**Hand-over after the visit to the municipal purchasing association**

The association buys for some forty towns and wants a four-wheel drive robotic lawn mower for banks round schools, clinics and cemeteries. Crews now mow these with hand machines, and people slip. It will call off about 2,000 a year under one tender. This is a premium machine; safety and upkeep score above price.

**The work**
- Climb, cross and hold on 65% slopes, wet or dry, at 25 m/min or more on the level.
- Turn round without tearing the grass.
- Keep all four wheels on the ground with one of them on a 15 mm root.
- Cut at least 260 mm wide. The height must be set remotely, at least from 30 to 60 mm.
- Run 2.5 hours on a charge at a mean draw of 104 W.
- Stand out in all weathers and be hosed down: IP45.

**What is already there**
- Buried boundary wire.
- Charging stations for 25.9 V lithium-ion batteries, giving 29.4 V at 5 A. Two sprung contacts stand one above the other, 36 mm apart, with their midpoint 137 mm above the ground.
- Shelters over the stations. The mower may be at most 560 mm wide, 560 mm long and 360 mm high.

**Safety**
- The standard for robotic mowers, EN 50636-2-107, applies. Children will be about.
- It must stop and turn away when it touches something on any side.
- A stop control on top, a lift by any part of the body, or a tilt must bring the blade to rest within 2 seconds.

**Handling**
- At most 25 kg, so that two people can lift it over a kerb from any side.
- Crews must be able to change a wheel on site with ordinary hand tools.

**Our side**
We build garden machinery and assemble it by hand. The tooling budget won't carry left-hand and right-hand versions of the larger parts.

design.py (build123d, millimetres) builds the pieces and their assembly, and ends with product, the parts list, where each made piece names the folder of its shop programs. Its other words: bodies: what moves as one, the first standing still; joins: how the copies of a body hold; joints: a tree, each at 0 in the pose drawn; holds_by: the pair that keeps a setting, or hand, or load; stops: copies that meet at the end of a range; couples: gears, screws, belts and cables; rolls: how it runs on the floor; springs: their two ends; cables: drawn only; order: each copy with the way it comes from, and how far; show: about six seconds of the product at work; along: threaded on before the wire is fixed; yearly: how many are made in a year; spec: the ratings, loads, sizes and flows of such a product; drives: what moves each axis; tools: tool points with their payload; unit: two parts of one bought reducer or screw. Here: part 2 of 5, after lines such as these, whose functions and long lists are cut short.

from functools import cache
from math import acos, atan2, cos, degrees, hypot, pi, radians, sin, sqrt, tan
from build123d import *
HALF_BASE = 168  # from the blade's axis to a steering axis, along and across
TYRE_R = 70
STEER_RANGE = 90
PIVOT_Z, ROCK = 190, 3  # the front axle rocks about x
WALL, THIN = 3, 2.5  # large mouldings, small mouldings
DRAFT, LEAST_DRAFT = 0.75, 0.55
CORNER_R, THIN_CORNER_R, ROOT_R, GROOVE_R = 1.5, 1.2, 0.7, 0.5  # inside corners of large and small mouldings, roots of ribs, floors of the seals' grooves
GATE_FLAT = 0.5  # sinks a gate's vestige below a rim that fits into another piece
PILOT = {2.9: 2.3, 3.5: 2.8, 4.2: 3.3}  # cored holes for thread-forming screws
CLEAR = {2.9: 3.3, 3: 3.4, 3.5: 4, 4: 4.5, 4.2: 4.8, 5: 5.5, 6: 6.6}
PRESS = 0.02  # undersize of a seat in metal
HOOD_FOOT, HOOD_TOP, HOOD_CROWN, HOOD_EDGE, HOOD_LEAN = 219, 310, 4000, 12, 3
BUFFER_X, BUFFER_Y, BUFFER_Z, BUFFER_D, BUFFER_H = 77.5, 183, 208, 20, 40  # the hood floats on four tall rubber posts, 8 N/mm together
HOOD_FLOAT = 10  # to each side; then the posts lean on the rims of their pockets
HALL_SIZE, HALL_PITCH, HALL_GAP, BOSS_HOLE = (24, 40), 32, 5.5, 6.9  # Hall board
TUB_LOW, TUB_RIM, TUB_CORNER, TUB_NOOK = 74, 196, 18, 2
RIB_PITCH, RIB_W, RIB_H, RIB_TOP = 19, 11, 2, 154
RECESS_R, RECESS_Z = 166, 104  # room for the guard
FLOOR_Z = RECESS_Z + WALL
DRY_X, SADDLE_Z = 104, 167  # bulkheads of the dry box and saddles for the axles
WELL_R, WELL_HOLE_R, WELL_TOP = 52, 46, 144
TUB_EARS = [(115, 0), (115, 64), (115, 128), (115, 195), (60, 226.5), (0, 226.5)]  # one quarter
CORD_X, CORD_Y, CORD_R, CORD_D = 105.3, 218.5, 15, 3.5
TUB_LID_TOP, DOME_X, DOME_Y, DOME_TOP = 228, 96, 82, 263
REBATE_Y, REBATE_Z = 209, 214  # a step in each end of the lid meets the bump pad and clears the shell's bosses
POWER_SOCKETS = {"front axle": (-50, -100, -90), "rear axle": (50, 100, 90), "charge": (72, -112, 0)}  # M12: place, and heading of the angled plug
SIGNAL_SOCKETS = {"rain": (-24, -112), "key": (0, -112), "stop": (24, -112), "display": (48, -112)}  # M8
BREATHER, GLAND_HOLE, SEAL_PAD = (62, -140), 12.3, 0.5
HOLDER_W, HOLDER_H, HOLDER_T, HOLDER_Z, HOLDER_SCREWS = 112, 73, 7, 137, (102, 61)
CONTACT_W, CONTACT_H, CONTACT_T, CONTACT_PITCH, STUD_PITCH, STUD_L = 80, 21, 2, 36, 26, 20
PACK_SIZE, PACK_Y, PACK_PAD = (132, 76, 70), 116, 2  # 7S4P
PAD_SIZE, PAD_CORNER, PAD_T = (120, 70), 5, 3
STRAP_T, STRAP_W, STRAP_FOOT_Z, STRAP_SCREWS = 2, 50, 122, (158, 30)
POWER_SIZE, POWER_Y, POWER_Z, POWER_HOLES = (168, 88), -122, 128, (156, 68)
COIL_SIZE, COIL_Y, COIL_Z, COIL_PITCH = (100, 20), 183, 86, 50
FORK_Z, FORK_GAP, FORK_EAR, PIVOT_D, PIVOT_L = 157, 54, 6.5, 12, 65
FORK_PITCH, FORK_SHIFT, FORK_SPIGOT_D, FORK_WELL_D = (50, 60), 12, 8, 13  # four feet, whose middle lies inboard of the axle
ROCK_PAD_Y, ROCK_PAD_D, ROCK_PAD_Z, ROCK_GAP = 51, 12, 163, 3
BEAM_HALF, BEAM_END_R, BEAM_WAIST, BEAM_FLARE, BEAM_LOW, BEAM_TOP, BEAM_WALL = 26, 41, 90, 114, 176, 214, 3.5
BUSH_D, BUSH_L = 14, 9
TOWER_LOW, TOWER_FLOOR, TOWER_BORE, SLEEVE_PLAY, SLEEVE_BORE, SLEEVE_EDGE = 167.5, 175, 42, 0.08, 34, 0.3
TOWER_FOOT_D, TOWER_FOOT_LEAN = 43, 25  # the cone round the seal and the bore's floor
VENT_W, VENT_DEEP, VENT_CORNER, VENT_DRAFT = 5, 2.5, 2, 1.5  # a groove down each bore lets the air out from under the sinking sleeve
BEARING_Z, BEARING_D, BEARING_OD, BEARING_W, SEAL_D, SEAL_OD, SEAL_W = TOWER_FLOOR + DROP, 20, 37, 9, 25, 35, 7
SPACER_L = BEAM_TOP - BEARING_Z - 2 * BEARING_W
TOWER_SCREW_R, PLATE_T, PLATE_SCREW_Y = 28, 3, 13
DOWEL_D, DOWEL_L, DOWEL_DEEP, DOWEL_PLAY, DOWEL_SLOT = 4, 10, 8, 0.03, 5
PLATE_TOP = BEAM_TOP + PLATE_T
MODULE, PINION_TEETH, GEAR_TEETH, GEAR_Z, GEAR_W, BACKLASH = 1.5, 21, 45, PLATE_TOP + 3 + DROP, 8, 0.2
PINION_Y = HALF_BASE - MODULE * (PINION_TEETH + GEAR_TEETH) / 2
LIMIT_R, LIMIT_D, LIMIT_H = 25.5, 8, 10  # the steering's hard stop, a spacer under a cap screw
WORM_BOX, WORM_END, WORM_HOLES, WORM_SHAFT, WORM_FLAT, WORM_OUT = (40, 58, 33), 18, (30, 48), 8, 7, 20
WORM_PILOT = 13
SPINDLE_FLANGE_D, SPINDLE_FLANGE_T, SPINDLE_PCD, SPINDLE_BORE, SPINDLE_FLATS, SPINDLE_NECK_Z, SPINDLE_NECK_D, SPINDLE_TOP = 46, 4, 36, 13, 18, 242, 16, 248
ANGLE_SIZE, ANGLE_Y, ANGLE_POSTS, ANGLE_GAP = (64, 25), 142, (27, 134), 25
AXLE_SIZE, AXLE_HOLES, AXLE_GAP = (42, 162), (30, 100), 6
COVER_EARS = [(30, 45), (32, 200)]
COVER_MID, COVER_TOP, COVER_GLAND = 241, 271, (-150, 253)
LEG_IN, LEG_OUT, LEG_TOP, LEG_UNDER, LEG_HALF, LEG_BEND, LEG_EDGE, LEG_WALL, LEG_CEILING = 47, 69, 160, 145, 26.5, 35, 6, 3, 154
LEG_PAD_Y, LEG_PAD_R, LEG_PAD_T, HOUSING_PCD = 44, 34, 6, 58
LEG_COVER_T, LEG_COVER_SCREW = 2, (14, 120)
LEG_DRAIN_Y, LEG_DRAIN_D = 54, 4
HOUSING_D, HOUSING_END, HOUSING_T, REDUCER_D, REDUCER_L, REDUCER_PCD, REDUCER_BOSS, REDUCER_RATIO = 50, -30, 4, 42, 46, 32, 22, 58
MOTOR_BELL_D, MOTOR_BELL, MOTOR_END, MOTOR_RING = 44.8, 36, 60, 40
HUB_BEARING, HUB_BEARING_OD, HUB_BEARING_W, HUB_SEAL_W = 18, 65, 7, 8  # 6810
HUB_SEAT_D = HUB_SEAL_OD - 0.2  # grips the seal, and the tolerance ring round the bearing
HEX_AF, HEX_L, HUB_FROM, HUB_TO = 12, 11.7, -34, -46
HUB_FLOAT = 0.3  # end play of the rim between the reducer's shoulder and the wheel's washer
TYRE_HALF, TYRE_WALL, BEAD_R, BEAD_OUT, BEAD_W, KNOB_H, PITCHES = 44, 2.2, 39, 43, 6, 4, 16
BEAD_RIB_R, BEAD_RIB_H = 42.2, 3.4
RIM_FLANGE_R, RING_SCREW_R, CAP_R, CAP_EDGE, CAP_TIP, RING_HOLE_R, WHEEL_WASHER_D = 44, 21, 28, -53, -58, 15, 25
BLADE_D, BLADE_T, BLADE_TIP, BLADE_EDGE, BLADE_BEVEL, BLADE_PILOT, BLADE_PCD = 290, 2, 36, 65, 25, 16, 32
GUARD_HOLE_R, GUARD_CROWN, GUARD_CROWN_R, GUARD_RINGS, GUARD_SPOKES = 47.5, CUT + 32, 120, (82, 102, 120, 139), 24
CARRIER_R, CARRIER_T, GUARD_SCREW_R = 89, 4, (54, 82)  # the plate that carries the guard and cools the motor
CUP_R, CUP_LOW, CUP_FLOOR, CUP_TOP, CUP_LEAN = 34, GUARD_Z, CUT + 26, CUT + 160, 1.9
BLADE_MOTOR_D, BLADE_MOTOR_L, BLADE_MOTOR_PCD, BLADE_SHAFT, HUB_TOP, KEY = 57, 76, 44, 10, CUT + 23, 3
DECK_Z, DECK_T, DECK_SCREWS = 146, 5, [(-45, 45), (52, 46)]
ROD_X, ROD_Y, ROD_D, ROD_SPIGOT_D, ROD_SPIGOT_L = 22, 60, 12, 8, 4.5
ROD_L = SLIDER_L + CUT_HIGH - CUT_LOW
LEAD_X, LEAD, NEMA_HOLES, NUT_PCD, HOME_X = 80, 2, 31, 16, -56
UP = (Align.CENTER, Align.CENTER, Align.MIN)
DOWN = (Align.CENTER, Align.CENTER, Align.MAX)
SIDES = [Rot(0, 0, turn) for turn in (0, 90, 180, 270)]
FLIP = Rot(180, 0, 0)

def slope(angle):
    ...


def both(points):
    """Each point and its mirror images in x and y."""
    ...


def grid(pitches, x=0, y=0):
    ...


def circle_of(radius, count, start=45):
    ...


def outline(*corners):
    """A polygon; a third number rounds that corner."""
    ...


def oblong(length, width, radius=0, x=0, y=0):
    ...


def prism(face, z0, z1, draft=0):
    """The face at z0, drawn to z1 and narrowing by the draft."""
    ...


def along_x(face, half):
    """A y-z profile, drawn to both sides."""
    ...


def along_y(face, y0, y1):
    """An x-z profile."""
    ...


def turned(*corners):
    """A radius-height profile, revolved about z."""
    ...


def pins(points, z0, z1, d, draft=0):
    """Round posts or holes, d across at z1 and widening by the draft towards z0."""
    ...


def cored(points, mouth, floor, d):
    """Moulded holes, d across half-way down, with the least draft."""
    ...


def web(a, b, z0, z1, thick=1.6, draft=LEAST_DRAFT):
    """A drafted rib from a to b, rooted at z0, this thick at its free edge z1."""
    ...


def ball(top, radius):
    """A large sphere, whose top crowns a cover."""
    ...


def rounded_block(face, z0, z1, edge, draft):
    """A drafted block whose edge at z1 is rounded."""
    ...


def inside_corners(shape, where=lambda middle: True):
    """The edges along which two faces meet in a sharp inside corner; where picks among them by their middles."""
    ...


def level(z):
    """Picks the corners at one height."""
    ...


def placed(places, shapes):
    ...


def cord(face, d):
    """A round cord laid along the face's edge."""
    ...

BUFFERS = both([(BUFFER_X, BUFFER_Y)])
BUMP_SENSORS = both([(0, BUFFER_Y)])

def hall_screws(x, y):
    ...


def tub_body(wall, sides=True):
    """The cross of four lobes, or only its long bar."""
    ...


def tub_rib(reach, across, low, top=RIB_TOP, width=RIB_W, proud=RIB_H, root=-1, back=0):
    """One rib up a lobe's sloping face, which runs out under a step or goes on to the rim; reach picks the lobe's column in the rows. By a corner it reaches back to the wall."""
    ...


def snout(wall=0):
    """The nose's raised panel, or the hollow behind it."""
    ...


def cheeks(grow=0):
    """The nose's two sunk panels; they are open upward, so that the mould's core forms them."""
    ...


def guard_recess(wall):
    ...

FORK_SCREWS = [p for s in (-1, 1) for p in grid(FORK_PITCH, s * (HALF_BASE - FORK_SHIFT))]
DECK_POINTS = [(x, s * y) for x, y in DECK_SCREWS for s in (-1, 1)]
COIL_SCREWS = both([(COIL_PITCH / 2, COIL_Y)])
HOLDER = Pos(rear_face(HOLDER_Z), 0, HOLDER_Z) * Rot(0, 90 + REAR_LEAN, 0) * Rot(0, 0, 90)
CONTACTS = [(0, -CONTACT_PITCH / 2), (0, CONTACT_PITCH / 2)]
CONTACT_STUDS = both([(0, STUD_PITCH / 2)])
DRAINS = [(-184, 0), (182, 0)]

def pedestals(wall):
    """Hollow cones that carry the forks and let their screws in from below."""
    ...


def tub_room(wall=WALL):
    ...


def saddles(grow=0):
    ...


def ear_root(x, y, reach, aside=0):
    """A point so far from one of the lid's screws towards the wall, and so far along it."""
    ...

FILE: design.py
def tub_moulding():
    ribs = placed([SIDES[0], SIDES[2]], [tub_rib(4, k * RIB_PITCH, 84 + max(abs(k) - 2.5, 0) * 26, back=4 if abs(k) == 4 else 0) for k in range(-4, 5)])
    ribs += placed([SIDES[1]], [tub_rib(1, k * RIB_PITCH, 84 + max(abs(k) - 2, 0) * 18, back=4 if abs(k) == 3 else 0) for k in range(-3, 4)])
    inner_ears = [(x, y) for x, y in both(TUB_EARS) if abs(y) < CORD_X]
    outer_ears = [ear for ear in both(TUB_EARS) if ear not in inner_ears]
    on_floor, in_trough = level(FLOOR_Z), level(TUB_LOW + WALL)
    wall_feet = lambda p: on_floor(p) and abs(p.X) < DRY_X or in_trough(p) and abs(hypot(p.X, p.Y) - RECESS_R - WALL) < 1
    post_roots = lambda p: DRY_X < abs(p.X) < DRY_X + 20 and abs(p.Y) < 72 and FLOOR_Z - 1 < p.Z < SADDLE_Z
    boss_feet = lambda p: on_floor(p) and (abs(p.X) < 60 or abs(p.X) > DRY_X + 12 and abs(p.Y) < 45) or in_trough(p) and abs(p.X) < 40 and abs(abs(p.Y) - COIL_Y) < 4
    with BuildPart() as tub:
        add(tub_body(0))
        add([*ribs, snout()])
        add(pins(outer_ears, TUB_RIM, TUB_RIM - 14, 7.5, DRAFT))
        add([web((x, y), ear_root(x, y, 9.5), TUB_RIM, TUB_RIM - 13, 2.4) for x, y in outer_ears])
        add([guard_recess(0), *pedestals(0), *saddles(), *cheeks()], mode=Mode.SUBTRACT)
        add(tub_room(), mode=Mode.SUBTRACT)
        fillet(inside_corners(tub.part, wall_feet), CORNER_R)
        seats = [(DECK_POINTS, FLOOR_Z, DECK_Z, 4.2), (grid(STRAP_SCREWS, 0, PACK_Y), FLOOR_Z, STRAP_FOOT_Z, 4.2),
                 (grid(POWER_HOLES, 0, POWER_Y), FLOOR_Z, POWER_Z, 2.9), (COIL_SCREWS, TUB_LOW + WALL, COIL_Z, 2.9)]  # bosses
        add([post for points, z0, z1, screw in seats for post in pins(points, z0 - 1, z1, 2 * screw, LEAST_DRAFT)])
        add(pins(inner_ears, FLOOR_Z - 1, TUB_RIM - 13, 11.5, LEAST_DRAFT) + pins(inner_ears, TUB_RIM - 14, TUB_RIM, 7.5, DRAFT))  # hollow posts on the bulkheads
        add([web((x, y), ear_root(x, y, 9.5), FLOOR_Z - 1, TUB_RIM, 4) for x, y in inner_ears])
        fillet(inside_corners(tub.part, post_roots), ROOT_R)
        beyond = [(x, y) for x, y in grid(POWER_HOLES, 0, POWER_Y) if hypot(x, y) > RECESS_R]  # these two bosses go down into the side wall, and a rib ties each to the raised floor
        roots = pins(beyond, FLOOR_Z - 20, POWER_Z, 2 * 2.9, LEAST_DRAFT) + [web((x, y), (0.88 * x, 0.88 * y), FLOOR_Z - 20, POWER_Z - 5, 2) for x, y in beyond]
        add([(root & tub_body(WALL / 2)) - guard_recess(WALL / 2) for root in roots])
        add([web((-45, y), (45, y), FLOOR_Z - 1, FLOOR_Z + 9) for y in (PACK_Y - PACK_SIZE[1] / 2 - 1.5, PACK_Y + PACK_SIZE[1] / 2 + 1.5)])  # locate the battery
        fillet(inside_corners(tub.part, boss_feet), ROOT_R)
        holes = [hole for points, z0, z1, screw in seats for hole in cored(points, z1, max(z0, z1 - 21), PILOT[screw])]
        holes += cored(both(TUB_EARS), TUB_RIM, TUB_RIM - 12.5, PILOT[3.5]) + pins(FORK_SCREWS, FORK_Z - 5, FORK_Z + 1, FORK_SPIGOT_D + 0.3)
        holes += pins(DECK_POINTS, RECESS_Z - 1, DECK_Z - 24, 5, DRAFT) + pins(inner_ears, RECESS_Z - 1, TUB_RIM - 16, 6.5, LEAST_DRAFT)
        add(holes + pins([(0, 0)], WELL_TOP - 5, WELL_TOP + 1, 2 * WELL_HOLE_R) + pins(DRAINS, TUB_LOW - 1, TUB_LOW + 5, 6), mode=Mode.SUBTRACT)
    return tub.part


def make_tub():
    with BuildPart() as tub:
        add(tub_moulding())
        add(placed([HOLDER], pins(grid(HOLDER_SCREWS), 1, -WALL - 1, CLEAR[3]) + pins(CONTACT_STUDS, 1, -WALL - 1, CLEAR[4])), mode=Mode.SUBTRACT)
    return tub.part


AERIAL_SIZE, AERIAL_Y, AERIAL_HOLES = (80, 20), -140, 70
AERIAL_SCREWS = [(s * AERIAL_HOLES / 2, AERIAL_Y) for s in (-1, 1)]
# circular connectors as sold: the plug's thread, the thread in the panel, the flange across and high, the tail
POWER_SOCKET, SIGNAL_SOCKET = (12, 16, 20, 4, 15), (8, 10, 13, 3, 12)
BUMP_SCREWS = [(s * HALL_PITCH / 2, y) for s in (-1, 1) for _, y in BUMP_SENSORS]
CORD_DEEP = 2.7
TUB_LID_FLANGE = TUB_RIM + 5


def tub_lid_body(wall):
    half = BUFFER_D / 2 + HOOD_FLOAT / 2 + wall
    pocket = prism(oblong(80 + 2 * half, 2 * half, half - 0.1, 40), TUB_LID_TOP + 1, BUFFER_Z - wall, 1.5)  # round a post of the hood; it drains to the side
    rebate = prism(oblong(4 * CORD_X, 40, 0, 0, REBATE_Y - wall + 20), REBATE_Z - wall, TUB_LID_TOP + 1, -HOOD_LEAN)
    with BuildPart() as body:
        add(rounded_block(oblong(2 * (CORD_X - 0.5 - wall), 2 * (CORD_Y - 0.5 - wall), CORD_R - 0.5 - wall), TUB_RIM - wall, TUB_LID_TOP - wall, 6 - wall, 1.5))
        add(rounded_block(oblong(2 * (DOME_X - wall), 2 * (DOME_Y - wall), 14 - wall), TUB_LID_TOP - 4, DOME_TOP - wall, 6 - wall, 1.2))
        add([pocket.moved(Pos(x, y) * SIDES[0 if x > 0 else 2]) for x, y in BUFFERS], mode=Mode.SUBTRACT)
        add(placed([SIDES[0], SIDES[2]], [rebate]), mode=Mode.SUBTRACT)
    return body.solid()


def make_tub_lid():
    under, groove = TUB_LID_TOP - WALL, (oblong(2 * CORD_X + 2 * s, 2 * CORD_Y + 2 * s, CORD_R + s) for s in (2.2, -2.2))
    with BuildPart() as lid:
        add(tub_lid_body(0))
        add(prism(oblong(2 * CORD_X + 10, 2 * CORD_Y + 10, CORD_R + 5), TUB_RIM, TUB_LID_FLANGE, 1))
        add(tub_lid_body(WALL), mode=Mode.SUBTRACT)
        fillet(inside_corners(lid.part), CORNER_R)
        add(pins(both(TUB_EARS), TUB_RIM, TUB_LID_FLANGE, 12.5, 1))
        add([web(ear_root(x, y, 0, s * 4.8), ear_root(x, y, 11, s * 4.8), TUB_RIM, BUFFER_Z - 0.5, 1.7) for x, y in both(TUB_EARS) for s in (-1, 1)])  # gussets from each ear to the wall
        add(prism(next(groove) - next(groove), TUB_RIM, TUB_RIM + CORD_DEEP), mode=Mode.SUBTRACT)
        fillet(inside_corners(lid.part, level(TUB_RIM + CORD_DEEP)), GROOVE_R)
        add([web((-CORD_X + 2.5, y), (CORD_X - 2.5, y), under + 1, under - 9) for y in (-160, 160)])
        add([web((x, s * 160), (x, s * (REBATE_Y - 2)), under + 1, under - 8) for x in (-48, 48) for s in (-1, 1)])
        fillet(inside_corners(lid.part, level(under)), ROOT_R)
        add(pins(BUMP_SCREWS + AERIAL_SCREWS, under + 1, under - HALL_GAP, 6, DRAFT) + pins(BUFFERS, BUFFER_Z - 1, BUFFER_Z - WALL - SEAL_PAD, 14, DRAFT))
        add(cored(BUMP_SCREWS + AERIAL_SCREWS, under - HALL_GAP, under - HALL_GAP + BOSS_HOLE, PILOT[2.9]) + cored(both(TUB_EARS), TUB_LID_FLANGE, TUB_RIM, CLEAR[3.5]), mode=Mode.SUBTRACT)
        holes = [(BUFFERS, CLEAR[6]), ([BREATHER], GLAND_HOLE), ([at[:2] for at in POWER_SOCKETS.values()], POWER_SOCKET[1] + 0.2), (SIGNAL_SOCKETS.values(), SIGNAL_SOCKET[1] + 0.2)]
        add([hole for points, d in holes for hole in pins(points, BUFFER_Z - WALL - 1, TUB_LID_TOP, d)], mode=Mode.SUBTRACT)
    return lid.part


def make_tub_seal():
    return cord(oblong(2 * CORD_X, 2 * CORD_Y, CORD_R), CORD_D)


CONTACT_SEAT = HOLDER_T - 0.8


def make_contact_holder():
    with BuildPart() as holder:
        add(rounded_block(oblong(HOLDER_W, HOLDER_H, 5), 0, HOLDER_T, 1.5, 1.5))
        add(prism(oblong(HOLDER_W - 2 * THIN, HOLDER_H - 2 * THIN, THIN), 0, HOLDER_T - WALL, 1.5), mode=Mode.SUBTRACT)
        add(pins(grid(HOLDER_SCREWS) + CONTACT_STUDS, HOLDER_T - 2, 0, 7.5, 1))
        add([prism(oblong(CONTACT_W + 0.5, CONTACT_H + 0.5, 4.2, *p), CONTACT_SEAT, HOLDER_T) for p in CONTACTS], mode=Mode.SUBTRACT)
        add(cored(grid(HOLDER_SCREWS), 0, HOLDER_T, CLEAR[3]) + cored(CONTACT_STUDS, 0, HOLDER_T, CLEAR[4]) + pins(CONTACT_STUDS, CONTACT_SEAT - 1, HOLDER_T, 6.2), mode=Mode.SUBTRACT)
    return holder.part


def make_contact_plate():
    with BuildPart() as plate:
        with BuildSketch():
            RectangleRounded(CONTACT_W, CONTACT_H, 4)
        extrude(amount=CONTACT_T)
    return plate.part


PACK_Z = FLOOR_Z + PACK_PAD
STRAP_HALF, STRAP_TOP, STRAP_TIP, STRAP_BEND = PACK_SIZE[0] / 2 + 1, PACK_Z + PACK_SIZE[2], STRAP_SCREWS[0] / 2 + 7, 2


def make_battery_strap():
    inner, outer, foot = STRAP_HALF, STRAP_HALF + STRAP_T, STRAP_FOOT_Z
    half = [(inner, STRAP_TOP, STRAP_BEND), (inner, foot, STRAP_BEND + STRAP_T), (STRAP_TIP, foot), (STRAP_TIP, foot + STRAP_T), (outer, foot + STRAP_T, STRAP_BEND), (outer, STRAP_TOP + STRAP_T, STRAP_BEND + STRAP_T)]
    with BuildPart() as strap:
        add(along_y(outline(*half, *[(-c[0], *c[1:]) for c in half[::-1]]), -STRAP_W / 2, STRAP_W / 2))
        add(pins(grid(STRAP_SCREWS), foot, foot + STRAP_T, CLEAR[4.2]), mode=Mode.SUBTRACT)
    return strap.part


def make_battery_pad():
    with BuildPart() as pad:  # squeezed under the battery
        with BuildSketch():
            RectangleRounded(*PAD_SIZE, PAD_CORNER)
        extrude(amount=PAD_T)
    return pad.part


# ================================================================ axles, about the middle of an axle
TOWERS = both([(0, HALF_BASE)])
TOWER_SCREWS = [(x, y + t) for _, t in TOWERS for x, y in circle_of(TOWER_SCREW_R, 4)]
PLATE_SCREWS = TOWER_SCREWS + both([(0, PLATE_SCREW_Y)])
ROCK_PADS = both([(0, ROCK_PAD_Y)])
WORM_Y = PINION_Y + WORM_END - WORM_BOX[1] / 2
WORM_SCREWS = grid(WORM_HOLES, 0, WORM_Y) + grid(WORM_HOLES, 0, -WORM_Y)
BEAM_TAPS = PLATE_SCREWS + both([(0, HALF_BASE + LIMIT_R)])
FORK_HOLES = grid(FORK_PITCH, FORK_SHIFT)
DOWELS = [(s * TOWER_SCREW_R, s * HALF_BASE) for s in (-1, 1)]
DOWEL_LINE = degrees(atan2(HALF_BASE, TOWER_SCREW_R))
WORM_PILOTS = both([(0, PINION_Y)])
FORK_TOP, FORK_CHEEK_Z, BUSH_FACE, BUSH_SEAT_D = PIVOT_Z + 12, PIVOT_Z - 16, FORK_GAP / 2 - 1.1, 21


def pivot_hole(d, x0, x1):
    return Solid.make_cylinder(d / 2, x1 - x0, Plane((x0, 0, PIVOT_Z), z_dir=(1, 0, 0)))


def fork_casting():
    inner, outer = FORK_GAP / 2 - 0.4, FORK_GAP / 2 + FORK_EAR - 0.4
    toe, heel = FORK_SHIFT + FORK_PITCH[0] / 2 + 7, FORK_PITCH[1] / 2 + 7
    with BuildSketch() as base:
        add(outline((-outer - 0.9, -20, 5), (-8, -ROCK_PAD_Y - 9, 8), (9, -ROCK_PAD_Y - 9, 8), (toe, -heel, 8), (toe, heel, 8), (9, ROCK_PAD_Y + 9, 8), (-8, ROCK_PAD_Y + 9, 8), (-outer - 0.9, 20, 5)))
    with BuildPart() as fork:
        add(prism(base.face(), FORK_Z, FORK_Z + 4, 3))
        for s in (-1, 1):
            ear = along_x(outline((-17, FORK_Z + 1), (17, FORK_Z + 1), (11.5, FORK_TOP, 10), (-11.5, FORK_TOP, 10)), 50)
            add(ear & along_y(outline((s * (inner - 0.7), FORK_Z), (s * (outer + 0.5), FORK_Z), (s * (outer - 0.3), FORK_TOP + 1), (s * (inner + 0.1), FORK_TOP + 1)), -30, 30))
        add(pins(FORK_HOLES, FORK_Z + 1, FORK_Z + 10, 9.5, 2) + pins(ROCK_PADS, FORK_Z + 1, ROCK_PAD_Z, ROCK_PAD_D, 2))
        add([prism(oblong(4, 2 * ROCK_PAD_Y), FORK_Z + 1, ROCK_PAD_Z - 1, 3), prism(oblong(FORK_GAP + 4, 5), FORK_Z + 1, FORK_Z + 11, 3)])
        add([web((x, y), (x / abs(x) * (inner + 3), y / abs(y) * 14), FORK_Z + 1, FORK_Z + 9, 3) for x, y in FORK_HOLES])
        add(pins(FORK_HOLES, FORK_Z, FORK_Z - WALL, FORK_SPIGOT_D - 0.1, 2))  # spigots locate the axle in the tub, and take the screws' preload off the plastic
        add(pins(FORK_HOLES, FORK_Z + 10, FORK_Z - WALL, 2.8, 2) + pins(ROCK_PADS, ROCK_PAD_Z, FORK_Z, CLEAR[5], 2), mode=Mode.SUBTRACT)
    return fork.part


def make_pivot_fork():
    with BuildPart() as fork:
        add(fork_casting())
        add(prism(oblong(FORK_GAP, 40), FORK_CHEEK_Z, FORK_TOP + 1), mode=Mode.SUBTRACT)
        add([pivot_hole(PIVOT_D - PRESS, -50, 50), *pins(FORK_HOLES, FORK_Z - WALL, FORK_Z + 10, 5)], mode=Mode.SUBTRACT)
    return fork.part


def beam_plan(grow):
    """Waisted between two round ends."""
    waist, end, lean = BEAM_HALF + grow, BEAM_END_R + grow, grow * (hypot(BEAM_FLARE - BEAM_WAIST, BEAM_END_R - BEAM_HALF) - BEAM_FLARE + BEAM_WAIST) / (BEAM_END_R - BEAM_HALF)
    quarter = [(waist, BEAM_WAIST - lean, 16 - grow), (end, BEAM_FLARE - lean, 16 + grow), (end, HALF_BASE + end, end - 3)]
    side = [(x, -y, r) for x, y, r in quarter[::-1]] + quarter
    return outline(*side, *[(-x, y, r) for x, y, r in side[::-1]])


def beam_room(wall=BEAM_WALL):
    return rounded_block(beam_plan(-wall), BEAM_TOP + 0.5, BEAM_LOW + wall, 5 - wall, 1)


def tower_core(grow=0):
    """Each core carries a rib for the vent, on the side where the dowel's web backs the wall."""
    core = turned((0, 160), (SEAL_OD / 2 - 1 + grow, 160), (SEAL_OD / 2 - 0.4 + grow, TOWER_FLOOR + 0.5), (TOWER_BORE / 2 - 1.3 + grow, TOWER_FLOOR + 0.5),
                  (TOWER_BORE / 2 - 0.3 + grow, BEAM_TOP + 2), (0, BEAM_TOP + 2))
    vent = prism(oblong(4 * VENT_DEEP + 2 * grow, VENT_W + 2 * grow, VENT_CORNER + grow, TOWER_BORE / 2 - VENT_DEEP), BEAM_TOP + 2, TOWER_FLOOR + 0.5, VENT_DRAFT)
    return [core.fuse(vent).moved(turn * Pos(0, HALF_BASE)) for turn in SIDES[::2]]


def beam_casting():
    top, floor = BEAM_TOP + 0.5, BEAM_LOW + BEAM_WALL
    with BuildPart() as beam:
        add(rounded_block(beam_plan(0), top, BEAM_LOW, 5, 1))
        add(pins(both(COVER_EARS), top, BEAM_TOP - 8, 9.5, 2))
        add(pins(TOWERS, BEAM_LOW + 1, TOWER_LOW, TOWER_FOOT_D, TOWER_FOOT_LEAN) + pins(ROCK_PADS, BEAM_LOW + 1, ROCK_PAD_Z + ROCK_GAP, ROCK_PAD_D, 2))
        add([prism(oblong(6, 26, 2, s * (BEAM_HALF - 2.2)), top, BEAM_LOW + 2, 0.75) for s in (-1, 1)])  # stock for the bushes' seats
        add(beam_room(), mode=Mode.SUBTRACT)
        add(pins(TOWERS, floor - 1, top, TOWER_BORE + 7, 1) + pins(BEAM_TAPS + DOWELS, floor - 1, top, 7.5, 1))
        add([web((x * 0.8, t + y * 0.8), (x, t + y), floor - 1, top, 7.2) for _, t in TOWERS for x, y in circle_of(TOWER_SCREW_R, 4)])
        add([web((x * 0.8, y), (x, y), floor - 1, top, 7.2) for x, y in DOWELS])
        add(prism(oblong(2 * BEAM_HALF - 4, 23), floor - 1, FORK_TOP, 1.5))  # a tunnel, open below, keeps the pivot out of the sealed room
        add(prism(oblong(34, 16.5, 1.5), BEAM_LOW, FORK_TOP - BEAM_WALL, 1.5), mode=Mode.SUBTRACT)
        add(tower_core() + pins(BEAM_TAPS + DOWELS, top, top - 8, 2.5, 2) + pins(ROCK_PADS, ROCK_PAD_Z + ROCK_GAP, BEAM_LOW + 0.5, 3.2, 2), mode=Mode.SUBTRACT)
    return beam.part


def make_axle_beam():
    with BuildPart() as beam:
        add(beam_casting())
        add(prism(oblong(120, 460), BEAM_TOP, BEAM_TOP + 2), mode=Mode.SUBTRACT)
        add(pins(TOWERS, BEAM_TOP, TOWER_FLOOR, TOWER_BORE) + pins(TOWERS, TOWER_FLOOR, 160, SEAL_OD), mode=Mode.SUBTRACT)  # bearing sleeve, seal 25 x 35
        add(pins(DOWELS, BEAM_TOP, BEAM_TOP - DOWEL_DEEP, DOWEL_D - PRESS) + pins(DOWELS, BEAM_TOP, BEAM_TOP - DOWEL_DEEP - 1, DOWEL_D - 0.2), mode=Mode.SUBTRACT)
        add([turned((0, BEAM_TOP - 0.5), (TOWER_BORE / 2, BEAM_TOP - 0.5), (TOWER_BORE / 2 + 0.5, BEAM_TOP), (0, BEAM_TOP)).moved(Pos(*p)) for p in TOWERS], mode=Mode.SUBTRACT)
        add(pins(BEAM_TAPS, BEAM_TOP, BEAM_TOP - 9, 4) + pins(BEAM_TAPS, BEAM_TOP, BEAM_TOP - 11, 3.3) + pins(both(COVER_EARS), BEAM_TOP, BEAM_TOP - 8, 4), mode=Mode.SUBTRACT)
        add(pins(ROCK_PADS, ROCK_PAD_Z + ROCK_GAP, BEAM_LOW - 0.5, 5) + pins(ROCK_PADS, ROCK_PAD_Z + ROCK_GAP, BEAM_LOW + 1.5, 4.2), mode=Mode.SUBTRACT)
        add([pivot_hole(BUSH_D, -40, 40), pivot_hole(BUSH_SEAT_D, BUSH_FACE, 40), pivot_hole(BUSH_SEAT_D, -40, -BUSH_FACE)], mode=Mode.SUBTRACT)
    return beam.part


PLATE_TAPS = grid(AXLE_HOLES) + both([ANGLE_POSTS])


def make_motor_plate():
    quarter = [(BEAM_HALF - 5, BEAM_WAIST + 6, 8), (33, BEAM_FLARE + 3, 8), (33, HALF_BASE + 33, 22)]
    side = [(x, -y, r) for x, y, r in quarter[::-1]] + quarter
    with BuildPart() as plate:
        with BuildSketch():
            add(outline(*side, *[(-x, y, r) for x, y, r in side[::-1]]))
            for points, d in ((TOWERS, 36.5), (WORM_PILOTS, WORM_PILOT + DOWEL_PLAY), (DOWELS[:1], DOWEL_D + DOWEL_PLAY), (BEAM_TAPS + WORM_SCREWS, CLEAR[4]), (PLATE_TAPS, 3)):
                with Locations(*points):
                    Circle(d / 2, mode=Mode.SUBTRACT)
            with Locations(DOWELS[1]):
                SlotOverall(DOWEL_SLOT, DOWEL_D + DOWEL_PLAY, rotation=DOWEL_LINE, mode=Mode.SUBTRACT)  # points at the first dowel, so the second only keeps the plate from turning
            with Locations((0, 0)):
                RectangleRounded(26, 13, 3, mode=Mode.SUBTRACT)  # the steering motors' leads and plugs pass here
        extrude(amount=PLATE_T)
    return plate.part


COVER_FLANGE = BEAM_TOP + 3.5
COVER_GLAND_AT = Pos(BEAM_END_R - 1.2 - (COVER_GLAND[1] - BEAM_TOP) * slope(1), *COVER_GLAND) * Rot(0, 89, 0)


def axle_cover_body(wall):
    high, low, lean = COVER_TOP - wall, COVER_MID - wall, wall * 0.27
    ridge = [(BEAM_WAIST + 2 + lean, low, 20 + wall), (138 + lean, high, 20 - wall), (HALF_BASE + 60, high), (HALF_BASE + 60, 200)]
    with BuildPart() as body:
        add(prism(beam_plan(-1.2 - wall), BEAM_TOP, COVER_TOP + 1, 1))
        add(along_x(outline(*ridge, *[(-c[0], *c[1:]) for c in ridge[::-1]]), 60), mode=Mode.INTERSECT)
    return body.solid()


COVER_CORD, COVER_CORD_D, COVER_CORD_DEEP = -1.6, 2, 1.55


def make_axle_cover():
    with BuildPart() as cover:
        add(axle_cover_moulding())
        with Locations(COVER_GLAND_AT):
            Cylinder(GLAND_HOLE / 2, 8, mode=Mode.SUBTRACT)
        add(pins(both(COVER_EARS), COVER_FLANGE, BEAM_TOP, CLEAR[4]), mode=Mode.SUBTRACT)
    return cover.part


def axle_cover_moulding():
    with BuildPart() as cover:
        add(axle_cover_body(0))
        add(prism(beam_plan(1.2), BEAM_TOP, COVER_FLANGE, 1.5))
        add(pins(both(COVER_EARS), BEAM_TOP, COVER_FLANGE, 9.5, 1.5))
        add([axle_cover_body(THIN), prism(beam_plan(COVER_CORD + 1.25) - beam_plan(COVER_CORD - 1.25), BEAM_TOP, BEAM_TOP + COVER_CORD_DEEP)], mode=Mode.SUBTRACT)
        fillet(inside_corners(cover.part, lambda p: p.Z > COVER_FLANGE - 0.1), THIN_CORNER_R)
        fillet(inside_corners(cover.part, level(BEAM_TOP + COVER_CORD_DEEP)), GROOVE_R)
    return cover.part


def make_axle_seal():
    return cord(beam_plan(COVER_CORD), COVER_CORD_D)


SPINDLE_SCREWS = circle_of(SPINDLE_PCD / 2, 4)

GEAR_TOP, SPINDLE_FLANGE_TOP = GEAR_Z + GEAR_W, LEG_TOP + SPINDLE_FLANGE_T
SPINDLE_LOW, SPINDLE_FLAT_Z, SPINDLE_THREAD_END, SPINDLE_PILOT = LEG_TOP - 3, BEAM_TOP - 0.5, GEAR_TOP - 3, 20
SPINDLE_PROFILE = [(SPINDLE_NECK_D / 2 - 0.5, SPINDLE_TOP), (SPINDLE_NECK_D / 2, SPINDLE_TOP - 0.5), (SPINDLE_NECK_D / 2, SPINDLE_NECK_Z), (BEARING_D / 2 - 0.8, SPINDLE_NECK_Z),
                   (BEARING_D / 2, SPINDLE_NECK_Z - 0.8), (BEARING_D / 2, BEARING_Z), (SEAL_D / 2 - 0.6, BEARING_Z), (SEAL_D / 2, BEARING_Z - 1.2), (SEAL_D / 2, SPINDLE_FLANGE_TOP),
                   (SPINDLE_FLANGE_D / 2, SPINDLE_FLANGE_TOP), (SPINDLE_FLANGE_D / 2, LEG_TOP), (SPINDLE_PILOT / 2 - 0.02, LEG_TOP), (SPINDLE_PILOT / 2 - 0.02, SPINDLE_LOW + 0.5), (SPINDLE_PILOT / 2 - 0.5, SPINDLE_LOW)]


def make_spindle():
    with BuildPart() as spindle:  # thread M20 x 1 above the gear
        add(turned((SPINDLE_BORE / 2, SPINDLE_TOP - 0.5), (SPINDLE_BORE / 2 + 0.5, SPINDLE_TOP), *SPINDLE_PROFILE, (SPINDLE_BORE / 2 + 1, SPINDLE_LOW), (SPINDLE_BORE / 2, SPINDLE_LOW + 1)))
        with Locations(*[(s * (SPINDLE_FLATS / 2 + 2), 0, SPINDLE_FLAT_Z) for s in (-1, 1)]):
            Box(4, 20, 40, align=UP, mode=Mode.SUBTRACT)
        add(pins(SPINDLE_SCREWS, LEG_TOP, SPINDLE_FLANGE_TOP, CLEAR[5]), mode=Mode.SUBTRACT)
    return spindle.part


SPACER_BORE, SPACER_COLLAR = BEARING_D + 0.2, (SLEEVE_BORE - 0.6, 2, 4)  # the collar: across, from, to
SLEEVE_L, SLEEVE_R, SLEEVE_SEAT_R = BEAM_TOP - BEARING_Z, (TOWER_BORE - SLEEVE_PLAY) / 2, (BEARING_OD - PRESS) / 2


def make_inner_spacer():
    with BuildPart() as spacer:  # its collar centres it in the sleeve until the spindle comes
        Cylinder(SEAL_D / 2, SPACER_L, align=UP)
        add(pins([(0, 0)], *SPACER_COLLAR[1:], SPACER_COLLAR[0]))
        Cylinder(SPACER_BORE / 2, SPACER_L, align=UP, mode=Mode.SUBTRACT)
    return spacer.part


def make_bearing_sleeve():
    """Holds both bearings of a spindle, and slides in the beam, greased: up against the motor plate on the ground, down onto the bore's floor in the air."""
    with BuildPart() as sleeve:
        Cylinder(SLEEVE_R, SLEEVE_L, align=UP)
        add(pins([(0, 0)], 0, SLEEVE_L, SLEEVE_BORE), mode=Mode.SUBTRACT)
        add(pins([(0, 0)], 0, BEARING_W, 2 * SLEEVE_SEAT_R) + pins([(0, 0)], SLEEVE_L, SLEEVE_L - BEARING_W, 2 * SLEEVE_SEAT_R), mode=Mode.SUBTRACT)  # 6904 bearings
        rims = sleeve.edges().filter_by(GeomType.CIRCLE).group_by(Axis.Z)
        chamfer(rims[0] + rims[-1], SLEEVE_EDGE)
    return sleeve.part


def gear_outline(teeth, first):
    """Involute teeth, 20 degrees; the first one points along the angle given."""
    pitch = MODULE * teeth / 2
    base, tip, root = pitch * cos(radians(20)), pitch + MODULE, pitch - 1.25 * MODULE
    involute = lambda r: tan(acos(min(base / r, 1))) - acos(min(base / r, 1))
    half = lambda r: (pi * MODULE / 2 - BACKLASH / 2) / (2 * pitch) + involute(pitch) - involute(r)
    at = lambda r, a: (r * cos(a), r * sin(a))
    low, edges = max(base, root), []
    for k in range(teeth):
        a, b = (radians(first) + 2 * pi * i / teeth for i in (k, k + 1))
        flank = lambda s: [at(r, a + s * half(r)) for r in (low, (low + tip) / 2, tip)]
        edges += [Edge.make_three_point_arc(*flank(-1)), Edge.make_line(flank(-1)[2], flank(1)[2]), Edge.make_three_point_arc(*flank(1)[::-1])]
        if low > root + 0.3:
            edges.append(Edge.make_three_point_arc(flank(1)[0], at(root, (a + b) / 2), at(low, b - half(low))))
        else:
            edges.append(Edge.make_line(flank(1)[0], at(low, b - half(low))))
    return Face(Wire(edges))


GEAR_HUB_D, PINION_HUB_D, PINION_LOW = 26, 19, PLATE_TOP + 1
SET_SCREW_Z = (PINION_LOW + GEAR_Z) / 2


def gear_holes():
    """The bore with two flats, and the arc in which the hard stop runs; the ring inside it stays whole, as the lift switch's track."""
    with BuildSketch() as holes:
        Circle(BEARING_D / 2 + 0.03)
        Rectangle(SPINDLE_FLATS + 0.06, 30, mode=Mode.INTERSECT)
        SlotArc(Edge.make_circle(LIMIT_R, start_angle=-STEER_RANGE + 87, end_angle=STEER_RANGE + 93), LIMIT_D + 1)
        with Locations(*circle_of(LIMIT_R - 1, 8, 0)[5:]):
            Circle(3.5)
    return holes.faces()


def make_steering_gear():
    with BuildPart() as gear:
        add(prism(gear_outline(GEAR_TEETH, -90), GEAR_Z, GEAR_TOP))
        add(pins([(0, 0)], BEAM_TOP, GEAR_Z, GEAR_HUB_D))
        add([prism(face, BEAM_TOP, GEAR_TOP) for face in gear_holes()], mode=Mode.SUBTRACT)
    return gear.part


def flatted(d, flat):
    """A round with one flat, towards +x."""
    with BuildSketch() as section:
        Circle(d / 2)
        with Locations((flat, 0)):
            Rectangle(d, d, mode=Mode.SUBTRACT)
    return section.face()


def pinion_bore():
    return flatted(WORM_SHAFT + 0.06, WORM_FLAT + 0.06)


def pinion_blank():
    with BuildPart() as pinion:
        add(prism(gear_outline(PINION_TEETH, -90), GEAR_Z, GEAR_TOP))
        add(pins([(0, 0)], PINION_LOW, GEAR_Z, PINION_HUB_D))
        add(prism(pinion_bore(), PINION_LOW, GEAR_TOP), mode=Mode.SUBTRACT)
    return pinion.part


def make_steering_pinion():
    with BuildPart() as pinion:
        add(pinion_blank())
        add(Solid.make_cylinder(2, 10, Plane((2, 0, SET_SCREW_Z), z_dir=(1, 0, 0))), mode=Mode.SUBTRACT)
    return pinion.part


# ================================================================ legs and wheels
AXLE = Pos(0, 0, TYRE_R) * Rot(-90, 0, 0)  # round pieces of a wheel: their z runs outboard
HOUSING_SCREWS = circle_of(HOUSING_PCD / 2, 4)
LEG_COVER_SCREWS = [(s * LEG_COVER_SCREW[0], TYRE_R - LEG_COVER_SCREW[1]) for s in (-1, 1)]
LEG_INNER_BEND, LEG_UNDER_LEAN = 14, 3


def leg_front(wall):
    """The leg's outline seen along the axle, which widens inboard."""
    half = LEG_HALF - wall
    with BuildSketch() as front:
        with BuildLine():
            foot = ThreePointArc((-half, 0), (0, half), (half, 0))
            Polyline(foot @ 1, (half, -110), (-half, -110), foot @ 0)
        make_face()
    return front.face()


def leg_body(wall):
    """The bent bar over the tyre, full on its inner side."""
    top = LEG_CEILING + WALL - wall if wall else LEG_TOP + 0.8
    with BuildPart() as body:
        add(along_x(outline((-34, top + 34 * slope(DRAFT)), (LEG_OUT - wall, top - (LEG_OUT - wall) * slope(DRAFT), LEG_BEND - 2 * wall), (LEG_OUT - wall, 30), (-34, 30)), 40))
        add(prism(leg_front(wall - 1.4), -35, LEG_OUT + 1, DRAFT).moved(AXLE), mode=Mode.INTERSECT)
        rim = body.edges().filter_by(lambda e: abs(e.center().Y - LEG_OUT + wall) < 0.01 and e.center().Z < TYRE_R)
        fillet(rim, LEG_EDGE - wall)
    return body.solid()


def tyre_space(grow=0, far=50):
    under, inner = LEG_UNDER + grow, LEG_IN + grow
    return along_x(outline((-far, under + far * slope(LEG_UNDER_LEAN)), (inner, under - inner * slope(LEG_UNDER_LEAN), LEG_INNER_BEND + grow), (inner, TYRE_R - far), (-far, TYRE_R - far)), far)


LEG_NOSE_R, LEG_NOSE_LOW, LEG_PARTING_Y = LEG_HALF + 1.5, LEG_CEILING + 0.3, -5


def under_nose(grow=0):
    """All below the leg's round inner end."""
    low = LEG_NOSE_LOW + grow
    return along_x(outline((-60, 100), (grow, 100), (grow, low), (-60, low + 60 * slope(DRAFT))), 45)


def leg_casting():
    ties = [web((x, y), (x * 1.22, y), LEG_OUT - 2.5, LEG_PAD_Y, 7.6) for x, y in HOUSING_SCREWS[2:]]
    with BuildSketch() as plan:
        Circle(LEG_NOSE_R)
        Rectangle(80, 80, align=(Align.CENTER, Align.MIN))
    with BuildPart() as leg:
        add(leg_body(0))
        add(prism(plan.face(), 20, 170), mode=Mode.INTERSECT)
        add([tyre_space(), under_nose()], mode=Mode.SUBTRACT)
        add(turned((0, LEG_PAD_Y), (LEG_PAD_R - 0.15, LEG_PAD_Y), (LEG_PAD_R, LEG_IN), (LEG_PAD_R - 0.15, LEG_PAD_Y + LEG_PAD_T), (0, LEG_PAD_Y + LEG_PAD_T)).moved(AXLE))
        add(leg_body(LEG_WALL), mode=Mode.SUBTRACT)
        add(placed([AXLE], pins(HOUSING_SCREWS[2:], LEG_OUT - 2.5, LEG_PAD_Y, 8, 0.9) + ties + pins(LEG_COVER_SCREWS, LEG_OUT - 2, LEG_IN + LEG_COVER_T, 6.5, 1.2)))
    return leg.part


def make_leg():
    with BuildPart() as leg:
        add(leg_casting())
        add(pins([(0, 0)], LEG_TOP, LEG_TOP + 2, SPINDLE_FLANGE_D + 1) + pins([(0, 0)], LEG_CEILING - 2, LEG_TOP, SPINDLE_PILOT), mode=Mode.SUBTRACT)  # seat of the spindle
        add(pins(SPINDLE_SCREWS, LEG_CEILING - 1, LEG_TOP, 5), mode=Mode.SUBTRACT)
        add(pins([(0, LEG_DRAIN_Y)], TYRE_R - LEG_PAD_R, TYRE_R - MOTOR_BELL_D / 2, LEG_DRAIN_D), mode=Mode.SUBTRACT)  # drains the room behind the motor
        holes = pins(HOUSING_SCREWS[:2], LEG_PAD_Y, LEG_PAD_Y + LEG_PAD_T, 4) + pins(HOUSING_SCREWS[2:], LEG_PAD_Y, LEG_PAD_Y + 9, 4) + pins(HOUSING_SCREWS[2:], LEG_PAD_Y, LEG_PAD_Y + 11, 3.3)
        face = LEG_IN + LEG_COVER_T
        add(placed([AXLE], holes + pins(LEG_COVER_SCREWS, face, face + 8, 3) + pins(LEG_COVER_SCREWS, face, face + 10, 2.5)), mode=Mode.SUBTRACT)
    return leg.part


def leg_cover_nose(wall, top=LEG_CEILING + 2):
    with BuildSketch() as plan:
        Circle(LEG_HALF + 0.9 - wall)
        Rectangle(80, 80, align=(Align.CENTER, Align.MAX), mode=Mode.INTERSECT)
    return prism(plan.face().moved(Pos(0, -0.3)), LEG_UNDER - 1, top)


def make_leg_cover():
    with BuildPart() as plan:
        add(prism(leg_front(LEG_WALL - 0.75), -0.3, LEG_OUT, DRAFT).moved(AXLE))
        add(leg_cover_nose(0))
    with BuildPart() as cover:  # closes the cable's channel
        add(leg_cover_nose(0) - leg_cover_nose(LEG_COVER_T))
        add(under_nose(-0.05), mode=Mode.INTERSECT)
        add(tyre_space(LEG_COVER_T) & plan.part)
        add([tyre_space(), prism(oblong(80, 200), 0, TYRE_R + 20)], mode=Mode.SUBTRACT)
        add(placed([AXLE], pins([(0, 0)], 40, 55, 2 * LEG_PAD_R + 1) + pins(LEG_COVER_SCREWS, 45, 50, CLEAR[3])), mode=Mode.SUBTRACT)
    return cover.part


HOUSING_FLANGE = LEG_PAD_Y - HOUSING_T
REDUCER_FACE = HOUSING_END + HOUSING_T
REDUCER_SCREWS = circle_of(REDUCER_PCD / 2, 4)
HOUSING_SEAT, HOUSING_MOUTH = HUB_BEARING - 4, 45


def housing_casting():
    return turned((REDUCER_BOSS / 2 - 0.6, HOUSING_END), (23.8, HOUSING_END, 2), (24.6, HOUSING_SEAT - 2), (HOUSING_D / 2 + 0.3, HOUSING_SEAT), (HOUSING_D / 2 + 0.7, HOUSING_FLANGE - 0.4),
                  (LEG_PAD_R - 0.2, HOUSING_FLANGE - 0.4), (LEG_PAD_R, LEG_PAD_Y + 0.4), (22.2, LEG_PAD_Y + 0.4), (REDUCER_D / 2 + 0.25, REDUCER_FACE), (REDUCER_BOSS / 2 - 0.4, REDUCER_FACE))


def make_motor_housing():
    with BuildPart() as housing:
        add(housing_casting())
        add(turned((HOUSING_D / 2, HOUSING_SEAT - 3), (40, HOUSING_SEAT - 3), (40, HOUSING_FLANGE), (HOUSING_D / 2, HOUSING_FLANGE)), mode=Mode.SUBTRACT)  # seat of bearing and seal
        add(turned((0, MOTOR_BELL - 1), (HOUSING_MOUTH / 2, MOTOR_BELL - 1), (HOUSING_MOUTH / 2, LEG_PAD_Y - 1), (HOUSING_MOUTH / 2 + 0.5, LEG_PAD_Y), (40, LEG_PAD_Y), (40, 50), (0, 50)), mode=Mode.SUBTRACT)
        add(pins([(0, 0)], HOUSING_END, REDUCER_FACE, REDUCER_BOSS + 0.05) + pins(REDUCER_SCREWS, HOUSING_END, REDUCER_FACE, CLEAR[4]) + pins(HOUSING_SCREWS, HOUSING_FLANGE, LEG_PAD_Y, CLEAR[4]), mode=Mode.SUBTRACT)
    return housing.part


def hexagon(across_flats):
    with BuildSketch() as section:
        RegularPolygon(across_flats / 2, 6, major_radius=False)
    return section.face()


RING_SCREWS = circle_of(RING_SCREW_R, 3, 90)
HUB_SEAL = HUB_BEARING + HUB_BEARING_W + 1
RIM_END, RIM_MOUTH = HUB_FROM - WALL, BEAD_OUT + THIN
HEX_END = HUB_FROM - HEX_L  # the wheel's screw clamps its washer here, steel on steel
HUB_FACE = HEX_END + HUB_FLOAT  # the rim's hub ends short of the washer, and bears no preload


def bead_keys(side, grow=0):
    """Four keys on a bead's seat."""
    return placed(SIDES, [prism(oblong(5.4 + 2 * grow, 6 + 2 * grow, 0.8, BEAD_R + 0.7), side * (BEAD_OUT + 0.5), side * (BEAD_OUT - BEAD_W - grow), 1)])


def bead_rib(side, grow=0):
    """The rib that locks a bead."""
    root, tip, half = side * (BEAD_OUT + 0.5), side * (BEAD_OUT - BEAD_RIB_H - grow), 0.6 + grow
    return turned((BEAD_RIB_R - half - 0.1, root), (BEAD_RIB_R + half + 0.1, root), (BEAD_RIB_R + half, tip), (BEAD_RIB_R - half, tip)).moved(Rot(0, 0, 20))


SEAT_TOP = HUB_SEAL + HUB_SEAL_W + 0.5


def rim_room(grow=0):
    seat = HUB_SEAT_D / 2 + grow
    return turned((0, HUB_FROM - grow), (26.2 + grow, HUB_FROM - grow, 1.5), (27 + grow, HUB_BEARING - 1.5 - grow), (30 + grow, HUB_BEARING - 1.5 - grow), (30 + grow, HUB_BEARING - grow), (seat - 0.4, HUB_BEARING - grow),
                  (seat - 0.2, SEAT_TOP), (seat + 0.5, SEAT_TOP + 1), (35 + grow, SEAT_TOP + 1), (35.3 + grow, RIM_MOUTH + 1), (0, RIM_MOUTH + 1))


def hub_socket(grow=0):
    """For the reducer's hexagon of 12."""
    return prism(hexagon(HEX_AF + 0.28 + grow), HUB_FROM, HUB_FACE, LEAST_DRAFT)


def rim_moulding():
    with BuildPart() as rim:
        add(turned((0, HUB_FACE), (11, HUB_FACE), (11.2, RIM_END, CORNER_R), (29.2, RIM_END, 3), (30, HUB_BEARING - 4), (36.8, HUB_BEARING - 4, 2), (37.1, BEAD_OUT - BEAD_W - 4), (BEAD_R - 0.2, BEAD_OUT - BEAD_W - 3),
                   (BEAD_R, BEAD_OUT), (RIM_FLANGE_R - 0.03, BEAD_OUT), (RIM_FLANGE_R, RIM_MOUTH), (0, RIM_MOUTH)))
        fin = web((25, 0), (38, 0), BEAD_OUT - BEAD_W - 2, -30, 1.3)
        add(placed([Rot(0, 0, 15 + 30 * k) for k in range(12)], [fin]) + [*bead_keys(1), bead_rib(1)])  # fins carry the foam
        add(pins(RING_SCREWS, RIM_END + 1, HUB_TO, 7, DRAFT))
        add([rim_room(), hub_socket(), *cored(RING_SCREWS, HUB_TO, RIM_END + 0.5, PILOT[3.5])], mode=Mode.SUBTRACT)
    return rim.part


def make_rim():
    with BuildPart() as rim:
        add(rim_moulding())
        add(pins([(0, 0)], HUB_BEARING, RIM_MOUTH, HUB_SEAT_D), mode=Mode.SUBTRACT)  # seat of the seal, and of a 6810 in its tolerance ring
    return rim.part


RING_FLOOR = HUB_TO - 2


def gate_flat(radius, parting):
    """What a flat takes off the +x side of a rim, with draft from the parting."""
    flat, low = radius - GATE_FLAT, parting - 8
    return along_y(outline((flat, parting), (radius + 1, parting), (radius + 1, low), (flat - 8 * slope(1), low)), -10, 10)


def make_bead_ring():
    with BuildPart() as ring:
        add(turned((RING_HOLE_R, HUB_TO), (RING_HOLE_R, RING_FLOOR), (CAP_R + 0.2, RING_FLOOR), (CAP_R + 0.4, CAP_EDGE, 0.6), (39, -49.5, 14), (RIM_FLANGE_R, -45.5, 1.5), (RIM_FLANGE_R, -BEAD_OUT),
                   (BEAD_RIB_R - 0.9, -BEAD_OUT), (BEAD_RIB_R - 1.2, -45.6, ROOT_R), (BEAD_R + 0.1, -46.4, ROOT_R), (BEAD_R - 0.2, BEAD_W - BEAD_OUT + 2), (BEAD_R - 2.3, BEAD_W - BEAD_OUT + 2),
                   (BEAD_R - 2.6, -47.4, THIN_CORNER_R), (CAP_R + 3, -49.6, THIN_CORNER_R), (CAP_R + 2.8, HUB_TO)))
        add(bead_rib(-1))
        add([gate_flat(RIM_FLANGE_R, -BEAD_OUT), *pins(RING_SCREWS, RING_FLOOR, HUB_TO, CLEAR[3.5])], mode=Mode.SUBTRACT)
    return ring.part


def make_hub_cap():
    sphere = (CAP_R**2 + (CAP_EDGE - CAP_TIP) ** 2) / (2 * (CAP_EDGE - CAP_TIP))
    snap = WHEEL_WASHER_D / 2 + 0.05
    with BuildPart() as cap:
        add(turned((0, CAP_TIP - 1), (CAP_R - 0.25, CAP_TIP - 1), (CAP_R, RING_FLOOR), (0, RING_FLOOR)) & ball(-CAP_TIP, sphere).moved(FLIP))
        add(turned((0, CAP_TIP - 1), (CAP_R - 2, CAP_TIP - 1), (CAP_R - 1.7, RING_FLOOR), (0, RING_FLOOR)) & ball(-CAP_TIP - 1.8, sphere - 1.8).moved(FLIP), mode=Mode.SUBTRACT)
        add(turned((snap - 0.2, -55.8), (snap + 1.5, -55.8), (snap + 1.3, HUB_FACE + 2.5), (snap + 0.3, HUB_FACE + 2.5), (snap - 0.43, HUB_FACE + 0.6), (snap - 0.45, HUB_FACE + 0.05), (snap + 0.03, HUB_FACE + 0.05)))  # snaps over the wheel's washer, with room for the rim's end play
        add(gate_flat(CAP_R, RING_FLOOR), mode=Mode.SUBTRACT)
    return cap.part


CARCASS_R, SHOULDER_R = TYRE_R - KNOB_H, 12


def carcass(inset, bore):
    """The tyre's barrel, a slice of a ball, without its tread."""
    half, crown = TYRE_HALF - inset, CARCASS_R - inset
    edge = sqrt(crown**2 - half**2)
    with BuildSketch() as section:
        with BuildLine():
            tread = ThreePointArc((edge, -half), (crown, 0), (edge, half))
            Polyline(tread @ 1, (bore, half), (bore, -half), tread @ 0)
        make_face()
        fillet(section.vertices().group_by(Axis.X)[-1], SHOULDER_R - inset)
    return Solid.revolve(Plane.XZ * section.face(), 360, Axis.Z).moved(Rot(0, 0, 98 / PITCHES))


def knob(offset, length, width, radius, height, dimple):
    """A tread block on the crown, offset from the tyre's middle."""
    with BuildPart() as block:
        add(prism(oblong(width + 2.6, length + 2, radius + 1.4), -1.2, height, 18))
        if dimple:
            add(prism(oblong(dimple + 0.5, dimple + 0.5, 0.5 + radius * 0.4), height + 0.1, height - 1.2, 30), mode=Mode.SUBTRACT)
    return block.solid().moved(Rot(0, 90 - degrees(offset / CARCASS_R), 0) * Pos(0, 0, CARCASS_R))


def tyre_room():
    """The hollow, and the seats of both beads."""
    ledge, flange, seat = BEAD_OUT - BEAD_W, RIM_FLANGE_R + 0.2, BEAD_R - 0.3
    with BuildPart() as room:
        add(carcass(TYRE_WALL, BEAD_R - 3))
        add(turned((0, -ledge), (BEAD_R + 1, -ledge), (BEAD_R + 16, -TYRE_HALF), (TYRE_R, -TYRE_HALF), (TYRE_R, TYRE_HALF), (BEAD_R + 16, TYRE_HALF), (BEAD_R + 1, ledge), (0, ledge)).moved(Rot(0, 0, 20)), mode=Mode.INTERSECT)
        add(turned((0, -46), (flange, -46), (flange, -BEAD_OUT), (seat, -BEAD_OUT), (seat, BEAD_OUT), (flange, BEAD_OUT), (flange, 46), (0, 46)).moved(Rot(0, 0, 20)))
        add([lock for side in (1, -1) for lock in (*bead_keys(side, 0.1), bead_rib(side, 0.1))])
    return room.solid()


def make_tyre():
    step = 360 / PITCHES
    middle = [knob(s * 6.8, 12.5, 11, 1.5, KNOB_H + 0.1, 5) for s in (-1, 1)]
    flank = [knob(s * 20, 10, 11.5, 3.5, 4, 4).fuse(knob(s * 28, 3.5, 9, 0.8, 2.4, 0), knob(s * 35.5, 9, 8, 2.5, 4.6, 0)).solid() for s in (-1, 1)]
    with BuildPart() as tyre:
        add(carcass(0, 30))
        add(tyre_room(), mode=Mode.SUBTRACT)
        add(placed([Rot(0, 0, k * step) for k in range(PITCHES)], middle) + placed([Rot(0, 0, (k + 0.5) * step) for k in range(PITCHES)], flank))
    return tyre.part


def make_tyre_foam():
    with BuildPart() as foam:
        add(carcass(TYRE_WALL, 20))
        add(turned((37.6, -33), (70, -33), (70, 33), (38, 33)), mode=Mode.INTERSECT)
    return foam.part


# ================================================================ cutter
RODS = [(ROD_X, -ROD_Y), (ROD_X, ROD_Y)]
BLADE_MOTOR_SCREWS = circle_of(BLADE_MOTOR_PCD / 2, 4)
CARRIER_SCREWS = circle_of(BLADE_MOTOR_PCD / 2, 4, 0)
GUARD_SCREWS = circle_of(GUARD_SCREW_R[0], 4, 180 / GUARD_SPOKES) + circle_of(GUARD_SCREW_R[1], 8, 180 / GUARD_SPOKES)
NEMA_SCREWS = grid((NEMA_HOLES, NEMA_HOLES), LEAD_X)
NUT_SCREWS = [(LEAD_X + x, y) for x, y in circle_of(NUT_PCD / 2, 4)]
BLADE_SCREWS = circle_of(BLADE_PCD / 2, 4)
DECK_HOLE_R, BELLOWS_SEAT = CUP_R + 4, 2


def make_cutter_deck():
    half = [(LEAD_X + 21.5, 23, 5), (56, 58, 10), (32, ROD_Y + 13, 12), (8, ROD_Y + 13, 12), (-52, 54, 10), (HOME_X - 14, 22, 8)]
    with BuildPart() as deck:
        with BuildSketch():
            add(outline(*half, *[(x, -y, r) for x, y, r in half[::-1]]))
            for points, d in (([(0, 0)], 2 * DECK_HOLE_R), ([(LEAD_X, 0)], 22.5), (RODS, ROD_SPIGOT_D - PRESS), (DECK_POINTS, CLEAR[4.2]), (NEMA_SCREWS, CLEAR[3]), (hall_screws(HOME_X, 0), 3)):
                with Locations(*points):
                    Circle(d / 2, mode=Mode.SUBTRACT)
        extrude(amount=DECK_T)
    return deck.part


ROD_TAP, ROD_DRILL = 12, 15


def make_guide_rod():
    with BuildPart() as rod:  # hardened and ground shafting
        Cylinder(ROD_D / 2, ROD_L, align=UP)
        Cylinder(ROD_SPIGOT_D / 2, ROD_SPIGOT_L, align=DOWN)  # pressed into a reamed hole of the deck
        chamfer(rod.edges().group_by(Axis.Z)[0] + rod.edges().group_by(Axis.Z)[-1], 0.3)
        add([hole for z, s in ((-ROD_SPIGOT_L, 1), (ROD_L, -1)) for hole in pins([(0, 0)], z, z + s * ROD_TAP, 5) + pins([(0, 0)], z, z + s * ROD_DRILL, 4.2)], mode=Mode.SUBTRACT)
    return rod.part


def cup_room(wall=THIN):
    return turned((0, CUP_FLOOR), (CUP_R - wall, CUP_FLOOR, 1.5), (CUP_R - wall + CUP_LEAN, CUP_TOP + 1), (0, CUP_TOP + 1))
